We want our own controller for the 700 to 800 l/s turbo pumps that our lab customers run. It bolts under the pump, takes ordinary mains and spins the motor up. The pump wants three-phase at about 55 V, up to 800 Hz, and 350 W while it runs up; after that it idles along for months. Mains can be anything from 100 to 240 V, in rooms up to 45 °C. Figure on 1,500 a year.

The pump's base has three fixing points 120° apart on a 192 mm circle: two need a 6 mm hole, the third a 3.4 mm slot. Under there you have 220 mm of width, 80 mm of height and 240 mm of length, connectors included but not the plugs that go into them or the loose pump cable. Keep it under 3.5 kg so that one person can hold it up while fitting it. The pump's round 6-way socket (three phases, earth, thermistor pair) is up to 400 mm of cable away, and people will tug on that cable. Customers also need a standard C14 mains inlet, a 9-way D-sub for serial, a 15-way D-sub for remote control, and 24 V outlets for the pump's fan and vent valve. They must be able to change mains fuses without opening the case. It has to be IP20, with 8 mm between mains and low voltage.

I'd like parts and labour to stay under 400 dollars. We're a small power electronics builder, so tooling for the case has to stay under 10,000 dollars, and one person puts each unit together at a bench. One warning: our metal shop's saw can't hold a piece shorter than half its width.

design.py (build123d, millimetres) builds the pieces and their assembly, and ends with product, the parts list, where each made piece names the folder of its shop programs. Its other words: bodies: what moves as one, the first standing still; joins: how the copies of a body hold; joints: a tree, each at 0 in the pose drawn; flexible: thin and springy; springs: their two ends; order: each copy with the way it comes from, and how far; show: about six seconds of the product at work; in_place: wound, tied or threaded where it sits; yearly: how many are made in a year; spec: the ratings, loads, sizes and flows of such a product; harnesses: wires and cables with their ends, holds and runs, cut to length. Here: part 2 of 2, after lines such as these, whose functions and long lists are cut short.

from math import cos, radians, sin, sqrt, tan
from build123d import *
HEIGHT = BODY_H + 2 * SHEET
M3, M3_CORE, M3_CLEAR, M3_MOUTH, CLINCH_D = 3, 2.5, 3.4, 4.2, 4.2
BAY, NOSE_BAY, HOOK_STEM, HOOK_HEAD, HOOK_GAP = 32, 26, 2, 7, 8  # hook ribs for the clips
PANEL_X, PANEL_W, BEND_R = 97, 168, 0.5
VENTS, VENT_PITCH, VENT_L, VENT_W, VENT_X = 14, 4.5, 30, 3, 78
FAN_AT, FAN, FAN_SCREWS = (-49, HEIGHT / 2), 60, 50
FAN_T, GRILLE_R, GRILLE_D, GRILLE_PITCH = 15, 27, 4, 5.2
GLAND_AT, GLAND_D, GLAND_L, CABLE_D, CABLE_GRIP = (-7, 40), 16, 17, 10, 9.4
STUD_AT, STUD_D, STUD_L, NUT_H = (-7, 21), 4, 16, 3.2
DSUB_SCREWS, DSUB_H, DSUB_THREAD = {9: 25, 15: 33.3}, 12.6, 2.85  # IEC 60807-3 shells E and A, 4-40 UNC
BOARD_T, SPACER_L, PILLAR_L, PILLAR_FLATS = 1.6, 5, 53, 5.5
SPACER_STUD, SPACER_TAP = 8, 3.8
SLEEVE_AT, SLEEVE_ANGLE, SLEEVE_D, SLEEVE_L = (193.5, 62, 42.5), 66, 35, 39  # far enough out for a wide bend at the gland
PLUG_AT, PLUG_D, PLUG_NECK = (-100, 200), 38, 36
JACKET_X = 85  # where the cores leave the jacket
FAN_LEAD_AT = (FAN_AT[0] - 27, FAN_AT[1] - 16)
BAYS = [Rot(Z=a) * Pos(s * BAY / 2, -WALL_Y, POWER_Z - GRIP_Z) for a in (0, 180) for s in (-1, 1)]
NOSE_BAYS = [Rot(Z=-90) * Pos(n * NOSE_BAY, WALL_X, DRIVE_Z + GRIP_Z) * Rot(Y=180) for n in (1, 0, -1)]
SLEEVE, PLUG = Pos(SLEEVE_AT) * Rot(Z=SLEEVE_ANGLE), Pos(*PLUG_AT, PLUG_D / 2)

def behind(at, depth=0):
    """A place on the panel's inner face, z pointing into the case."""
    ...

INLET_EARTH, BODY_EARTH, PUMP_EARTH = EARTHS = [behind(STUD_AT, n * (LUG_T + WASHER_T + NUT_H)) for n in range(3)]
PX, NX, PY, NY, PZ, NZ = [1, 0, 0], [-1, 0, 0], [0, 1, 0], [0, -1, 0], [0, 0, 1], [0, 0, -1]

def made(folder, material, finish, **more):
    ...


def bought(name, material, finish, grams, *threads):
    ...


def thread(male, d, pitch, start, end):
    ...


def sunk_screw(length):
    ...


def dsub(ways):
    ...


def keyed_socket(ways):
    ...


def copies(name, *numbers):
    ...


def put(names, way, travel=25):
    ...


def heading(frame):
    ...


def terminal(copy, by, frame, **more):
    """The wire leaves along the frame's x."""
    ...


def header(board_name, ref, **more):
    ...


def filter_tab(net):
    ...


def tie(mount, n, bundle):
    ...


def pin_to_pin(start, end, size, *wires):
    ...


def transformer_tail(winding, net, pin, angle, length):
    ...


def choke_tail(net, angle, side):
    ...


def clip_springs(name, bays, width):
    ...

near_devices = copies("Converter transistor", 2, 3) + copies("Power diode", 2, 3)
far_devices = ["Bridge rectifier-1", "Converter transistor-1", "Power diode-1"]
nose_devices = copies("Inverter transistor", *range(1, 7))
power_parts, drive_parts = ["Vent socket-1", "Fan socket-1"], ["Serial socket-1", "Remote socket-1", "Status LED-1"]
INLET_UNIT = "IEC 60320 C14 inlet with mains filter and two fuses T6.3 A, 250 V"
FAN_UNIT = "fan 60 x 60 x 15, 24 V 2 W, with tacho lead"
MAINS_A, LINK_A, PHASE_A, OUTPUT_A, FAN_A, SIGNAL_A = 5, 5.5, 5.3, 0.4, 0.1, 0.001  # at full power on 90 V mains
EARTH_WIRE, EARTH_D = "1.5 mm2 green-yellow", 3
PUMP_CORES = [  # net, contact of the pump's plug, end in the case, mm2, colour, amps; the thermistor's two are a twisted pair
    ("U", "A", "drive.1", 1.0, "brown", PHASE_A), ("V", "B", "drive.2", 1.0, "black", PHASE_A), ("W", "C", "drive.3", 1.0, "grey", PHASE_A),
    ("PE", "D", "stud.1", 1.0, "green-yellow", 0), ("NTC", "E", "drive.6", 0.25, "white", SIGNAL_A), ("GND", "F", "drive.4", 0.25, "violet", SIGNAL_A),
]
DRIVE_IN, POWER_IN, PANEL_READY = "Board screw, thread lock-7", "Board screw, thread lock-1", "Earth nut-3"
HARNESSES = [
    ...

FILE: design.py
    {"name": "Mains", "after": POWER_IN,
     "ends": {"live": filter_tab("L"), "neutral": filter_tab("N"), "power": header("Power", "J1")},
     "holds": {"fork": {"at": [13, 19, 38], "along": NY}},
     "runs": [["live", 13, "fork"], ["neutral", 28, [14, 32, 40], "fork"], {"via": ["fork", 67, [26, 7, 36], [50, 9, 32], "power"], "cover": "sleeve"}],
     "wires": [["L", "live.1", "power.1", "1.0 mm2 600 V brown", MAINS_A], ["N", "neutral.1", "power.3", "1.0 mm2 600 V blue", MAINS_A]]},
    {"name": "Inlet earth", "after": "Tie base-1",
     "ends": {"filter": filter_tab("PE"), "stud": terminal("Earth stud-1", "ring M4", INLET_EARTH * Rot(Z=-15), row=NX)},
     "holds": {"base": tie("Tie base", 1, EARTH_D)},
     "runs": [["filter", 64, [15, 31, 26], [26, 28, 19], "base", 47, "stud"]],
     "wires": [["PE", "filter.1", "stud.1", EARTH_WIRE]]},
    {"name": "Case fan", "after": "Tie base-2",
     "ends": {"fan": terminal("Fan frame-1", "lead", behind(FAN_LEAD_AT, FAN_T) * Rot(Y=-90), row=PZ), "drive": header("Drive", "J4", after=PANEL_READY)},
     "holds": {"base": tie("Tie base", 2, 2.6)},
     "runs": [{"via": ["fan", 11, "base", 75, [61, -74, 20], [53, -63, 23], [44, -56, 25], [43, -48, 27], [50, -45, 29], [58, -51, 30], "drive"],
               "cover": "sleeve", "dressed": True}],
     "wires": pin_to_pin("fan", "drive", "AWG26", ("+24V", "red", FAN_A), ("GND", "black", FAN_A), ("TACHO", "white", SIGNAL_A))},
    {"name": "Pump cable", "after": "Pump plug-1",  # its screen is clamped all round in the gland and in the plug's shell
     "ends": {"pump": terminal("Pump plug-1", "solder", PLUG * Pos(X=PLUG_NECK), drawn="Pump plug-1"),
              "jacket": {"by": "strip", "at": [JACKET_X, *GLAND_AT], "along": NX},
              "stud": terminal("Earth stud-1", "ring M4", PUMP_EARTH * Rot(Z=-50), row=NX, fitted_in_place=True),
              "drive": header("Drive", "J2", fitted_in_place=True, after=PANEL_READY)},
     "holds": {"gland": {"by": "Cable gland-1", "at": [PANEL_X + 5, *GLAND_AT], "along": NX},
               "ferrite": {"by": "Ferrite sleeve-1", "at": SLEEVE_AT, "along": -heading(SLEEVE), "after": "Ferrite sleeve-1"}},
     "runs": [["pump", 400, [45, 202, 6], [150, 199, 12], [203, 170, 26], [215, 120, 38], "ferrite", 125, "gland", 17, "jacket"],
              {"via": ["jacket", 85, [72, -12, 38], [59, -18, 31], [47, -17, 26], [41, -12, 32], [46, -9, 40], [56, -6, 40], "drive"], "cover": "sleeve", "dressed": True},
              ["jacket", 75, [76, -4, 47], [80, 1, 58], [89, 6, 54], [86, 7, 40], "stud"]],
     "cables": [{"kind": "4x1.0+2x0.25 screened cable", "d": CABLE_D, "from": "pump", "to": "jacket",
                 "cores": [[net, contact, contact, f"{colour} {mm2} mm2", amps] for net, contact, _, mm2, colour, amps in PUMP_CORES]}],
     "wires": [[net, f"jacket.{contact}", end, f"{mm2} mm2 {colour}", amps] for net, contact, end, mm2, colour, amps in PUMP_CORES]},
    transformer_tail("Primary", "MID", 2, 40, 15), transformer_tail("Primary", "RES", 8, -40, 15),
    transformer_tail("Secondary", "SB", 11, -40, 15), transformer_tail("Secondary", "0V", 14, -8, 11), transformer_tail("Secondary", "SA", 17, 40, 15),
    choke_tail("RECT", 0, 1), choke_tail("SW", -90, -1),
]

product = {
    "name": "Onboard controller for a turbomolecular pump",
    "yearly": 1500,
    "pieces": {
        "Body": made("body", "aluminium 6063-T6", "anodised aluminium"),
        # The three sheets have their cut edges brushed before plating
        "Top cover": made("top_cover", "steel DC01", "zinc steel"),
        "Bottom cover": made("bottom_cover", "steel DC01", "zinc steel"),
        "End housing": made("end_housing", "steel DC01", "zinc steel"),
        "Liner": made("liner", "polyester film", "white plastic"),
        "Power board": made("power_board", "FR4", "green plastic"),
        "Drive board": made("drive_board", "FR4", "green plastic"),
        "Pillar": made("pillar", "brass C360", "brass"),
        "Flank thermal pad": made("flank_pad", "silicone", "grey rubber"),  # ceramic-filled
        "Nose thermal pad": made("nose_pad", "silicone", "grey rubber"),  # ceramic-filled
        "Spring clip": made("clip", "stainless spring steel 301", "stainless steel", flexible=True),
        "Nose spring clip": made("nose_clip", "stainless spring steel 301", "stainless steel", flexible=True),
        "Primary winding": made("primary_winding", "copper winding", "copper"),
        "Secondary winding": made("secondary_winding", "copper winding", "copper"),
        "Choke winding": made("choke_winding", "copper winding", "copper"),
        "Bobbin": bought("ETD44 coil former, two chambers, 18 tinned pins", "PBT-GF30 V0", "black plastic", 14),
        "Coil wrap": {**bought("polyester insulating tape 0.06, class B, three layers", "polyester film", "yellow plastic", 0.3), "flexible": True},
        "Core half": bought("ETD44 ferrite core half, gapped 0.2", "ferrite MnZn", "dark grey plastic", 47),
        "Ring core": bought("sendust ring core 40 x 24 x 14.5, permeability 60, coated (77083)", "powder core sendust FeSiAl", "black plastic", 65),
        "Choke carrier": bought("toroid carrier 46, 2 tinned pins", "PBT-GF30 V0", "black plastic", 6),
        "Bridge rectifier": bought("bridge rectifier 800 V 10 A, KBJ case", "epoxy", "black plastic", 5),
        "Converter transistor": bought("MOSFET 600 V 18 A, gate charge 25 nC, TO-220F", "epoxy", "black plastic", 2),
        "Power diode": bought("SiC diode 600 V 6 A, TO-220F", "epoxy", "black plastic", 2),
        "Inverter transistor": bought("MOSFET 150 V 30 A, TO-220F", "epoxy", "black plastic", 2),
        "Vent socket": keyed_socket(2),
        "Fan socket": keyed_socket(3),
        "Serial socket": dsub(9),
        "Remote socket": dsub(15),
        "Status LED": bought("green LED indicator 3 mm, right angle", "epoxy", "green plastic", 0.4),
        "Jack screw, thread lock": bought("D-sub jack screw 4-40 UNC", "brass", "nickel", 1, thread(True, DSUB_THREAD, 0.635, [0, 0, 0], [0, 0, -6.5])),
        "Mains inlet": bought(INLET_UNIT, "PA6-GF30 V0", "black plastic", 15),
        "Mains filter": bought(INLET_UNIT, "steel", "nickel", 45),
        "Fan frame": bought(FAN_UNIT, "PBT-GF30 V0", "black plastic", 30),
        "Fan rotor": bought(FAN_UNIT, "PBT-GF30 V0", "black plastic", 15),
        "Cable gland": bought("EMC cable gland M16x1.5 for cables of 7 to 11", "brass", "nickel", 22, thread(True, GLAND_D, 1.5, [0, 0, 0], [0, 0, -7])),
        "Gland nut": bought("gland lock nut M16x1.5", "brass", "nickel", 3, thread(False, GLAND_D, 1.5, [0, 0, 0], [0, 0, 3])),
        "Ferrite sleeve": bought("cable ferrite 35 x 39 in a snap-on case", "ferrite NiZn", "black plastic", 90),
        "Pump plug": bought("circular elbow plug, 6 ways, MIL-DTL-5015 shell 20", "aluminium", "#77704a paint", 85),
        "Tie saddle": bought("push-in cable tie mount for a hole of 3.2 in a board of 1.6", "PA6 V0", "white plastic", 0.3),
        "Tie base": bought("self-adhesive cable tie mount 12.7 x 12.7, acrylic adhesive", "PA6 V0", "white plastic", 0.3),
        "Earth tab": bought("earthing tab 6.3 x 0.8, angled 45 degrees, for an M4 stud", "brass", "tin", 1),
        "Earth stud": {"bought": f"STUD M4x{STUD_L}"},
        "Body earth washer": bought("serrated lock washer DIN 6798 A 3.2", "spring steel", "zinc steel", 0.06),
        "Body earth screw": {"bought": "ISO7045 M3x8"},
        "Earth washer": {"bought": "DIN137 M4"},
        "Earth nut": {"bought": "ISO4032 M4"},
        "Spacer": bought("hexagon standoff M3 x 5, male and female", "brass", "nickel", 1.3, thread(False, M3, 0.5, [0, 0, 0], [0, 0, SPACER_TAP]),
                         thread(True, M3, 0.5, [0, 0, SPACER_L], [0, 0, SPACER_L + SPACER_STUD])),
        "Clinch nut": {"bought": "CLINCH M3"},
        "Cover screw, thread lock": sunk_screw(8),
        "Lip screw, thread lock": sunk_screw(4),
        "Pillar screw, thread lock": sunk_screw(4),
        "Board screw, thread lock": {"bought": "ISO7045 M3x8"},
        "Inlet screw, thread lock": {"bought": "ISO7045 M3x6"},
        "Socket screw, thread lock": {"bought": "ISO7045 M3x6"},
        "Fan screw": {"bought": "ISO7045 M3x22", "finish": "blackened steel"},
        "Fan nut": {"bought": "ISO10511 M3"},
    },
    "bodies": {"case": ["Body-1"], "rotor": ["Fan rotor-1"]},
    "joints": [{"name": "fan", "type": "hinge", "on": "case", "moves": "rotor", "at": behind(FAN_AT, FAN_T / 2).position, "axis": PX}],
    "joins": [
        *[[part, "Power board-1", "solder"] for part in near_devices + far_devices + power_parts + ["Bobbin-1", "Choke carrier-1"]],
        *[[part, "Drive board-1", "solder"] for part in nose_devices + drive_parts],
        # Pads and liner are self-adhesive
        ["Liner-1", "Top cover-1", "glue"],
        *[[part, "Body-1", "glue"] for part in copies("Flank thermal pad", 1, 2, 3, 4) + copies("Nose thermal pad", 1, 2, 3)],
        # The windings are wound on and varnished; only the core halves and the carrier take adhesive
        ["Choke carrier-1", "Power board-1", "glue"],
        *[[part, "Bobbin-1", "glue"] for part in copies("Core half", 1, 2) + ["Primary winding-1", "Secondary winding-1"]],
        ["Coil wrap-1", "Primary winding-1", "glue"], ["Coil wrap-2", "Secondary winding-1", "glue"],
        *[[part, "Choke winding-1", "glue"] for part in ("Ring core-1", "Choke carrier-1")],
        *[[part, "End housing-1", "press"] for part in copies("Clinch nut", *range(1, 7)) + ["Earth stud-1"]],
        *[[part, "Drive board-1", "snap"] for part in copies("Tie saddle", 1, 2, 3)],
        ["Tie base-1", "Mains filter-1", "glue"], ["Tie base-2", "End housing-1", "glue"],
    ],
    "springs": clip_springs("Spring clip", BAYS, BAY) + clip_springs("Nose spring clip", NOSE_BAYS, NOSE_BAY),
    "harnesses": HARNESSES,
    "order": [
        {"put": ["Body-1"]},
        put(copies("Flank thermal pad", 1, 2, 3, 4), PZ, 40),
        put(copies("Nose thermal pad", 1, 2, 3), NZ, 40),
        # The devices are clipped into the empty body, while a comb holds their leads on the board's pattern
        *[{"put": devices, "path": [off, [0, 0, out]]} for devices, off, out in ((near_devices, PY, 35), (far_devices, NY, 35), (nose_devices, PX, -35))],
        put(copies("Spring clip", 1, 2, 3, 4), NZ, 60), put(copies("Nose spring clip", 1, 2, 3), PZ, 60),
        # Each board goes over the leads, which are soldered from outside once it is screwed tight
        {"group": "drive", "steps": [
            {"put": ["Drive board-1"]}, put(drive_parts, PZ), put(copies("Tie saddle", 1, 2, 3), PZ),
            put(copies("Pillar", 1, 2, 3), PZ), put(copies("Spacer", 1, 2) + copies("Board screw, thread lock", 8), NZ)]},
        put(["@drive"], NZ, 70), put(copies("Board screw, thread lock", 6, 7), NZ),
        put(["Body earth washer-1"], PZ), put(["Body earth screw-1"], PZ),
        {"group": "power", "steps": [
            {"put": ["Power board-1"]},
            {"group": "transformer", "steps": [
                {"put": ["Bobbin-1"]},
                {"put": ["Primary winding-1", "Secondary winding-1"], "in_place": "wound"}, {"put": copies("Coil wrap", 1, 2), "in_place": "wound"},
                put(["Core half-1"], PX), put(["Core half-2"], NX)]},
            put(["@transformer"], NZ),
            {"group": "choke", "steps": [{"put": ["Ring core-1"]}, {"put": ["Choke winding-1"], "in_place": "wound"}, put(["Choke carrier-1"], PZ)]},
            put(["@choke"], NZ),
            put(power_parts, NZ, 45)]},
        put(["@power"], PZ, 70), put(copies("Board screw, thread lock", 1, 2, 3, 4, 5), PZ),
        {"group": "panel", "steps": [
            {"put": ["End housing-1"]},
            put(copies("Clinch nut", 1, 2), NZ, 10), put(copies("Clinch nut", 3, 4), PZ, 10), put(copies("Clinch nut", 5, 6), NX, 40),
            put(["Earth stud-1"], PX), put(["Cable gland-1"], PX), put(["Gland nut-1"], NX, 40),
            put(["Fan frame-1", "Fan rotor-1"], NX, 40), put(copies("Fan screw", 1, 2, 3, 4), PX), put(copies("Fan nut", 1, 2, 3, 4), NX),
            put(["Mains inlet-1", "Mains filter-1"], PX, 65), put(copies("Inlet screw, thread lock", 1, 2), PX),
            put(["Tie base-1"], NZ, 10), put(["Tie base-2"], PY, 10),
            *[put([f"Earth {part}"], NX, 40) for part in ("washer-1", "nut-1", "tab-1", "washer-2", "nut-2")],
            put(["Pump plug-1"], PY), put(["Ferrite sleeve-1"], PZ), put(["Earth washer-3"], NX, 40), put(["Earth nut-3"], NX, 40)]},
        put(["@panel"], PX, 80), put(copies("Jack screw, thread lock", 1, 2, 3, 4) + copies("Socket screw, thread lock", 1, 2), PX),
        {"group": "lid", "steps": [{"put": ["Top cover-1"]}, put(["Liner-1"], NZ)]},
        put(["@lid"], PZ), put(copies("Cover screw, thread lock", 1, 2, 3, 4) + copies("Lip screw, thread lock", 1, 2), PZ),
        put(["Bottom cover-1"], NZ),
        put(copies("Cover screw, thread lock", 5, 6, 7, 8) + copies("Lip screw, thread lock", 3, 4) + copies("Pillar screw, thread lock", 1, 2), NZ),
    ],
    "show": [{"light": True, "seconds": 1}, {"move": {"fan": 3600}, "seconds": 5, "steady": True}],
    "spec": {
        "volts": 230, "watts": 450, "ip": 20, "ambient": 45, "range_c": [5, 45], "size": [None, None, HEIGHT],  # it takes 100 to 240 V
        "flows": [{"of": "air", "bar": 0, "in": behind((FAN_AT[0], FAN_AT[1] + 20), 0.3).position, "out": [VENT_X, PANEL_W / 2 - 2, HEIGHT / 2]}],
        "mates": [["Top cover-1", "PCD 192"], ["Mains inlet-1", "IEC 60320 C14"], ["Serial socket-1", "D-sub 9"], ["Remote socket-1", "D-sub 15"]],
    },
}
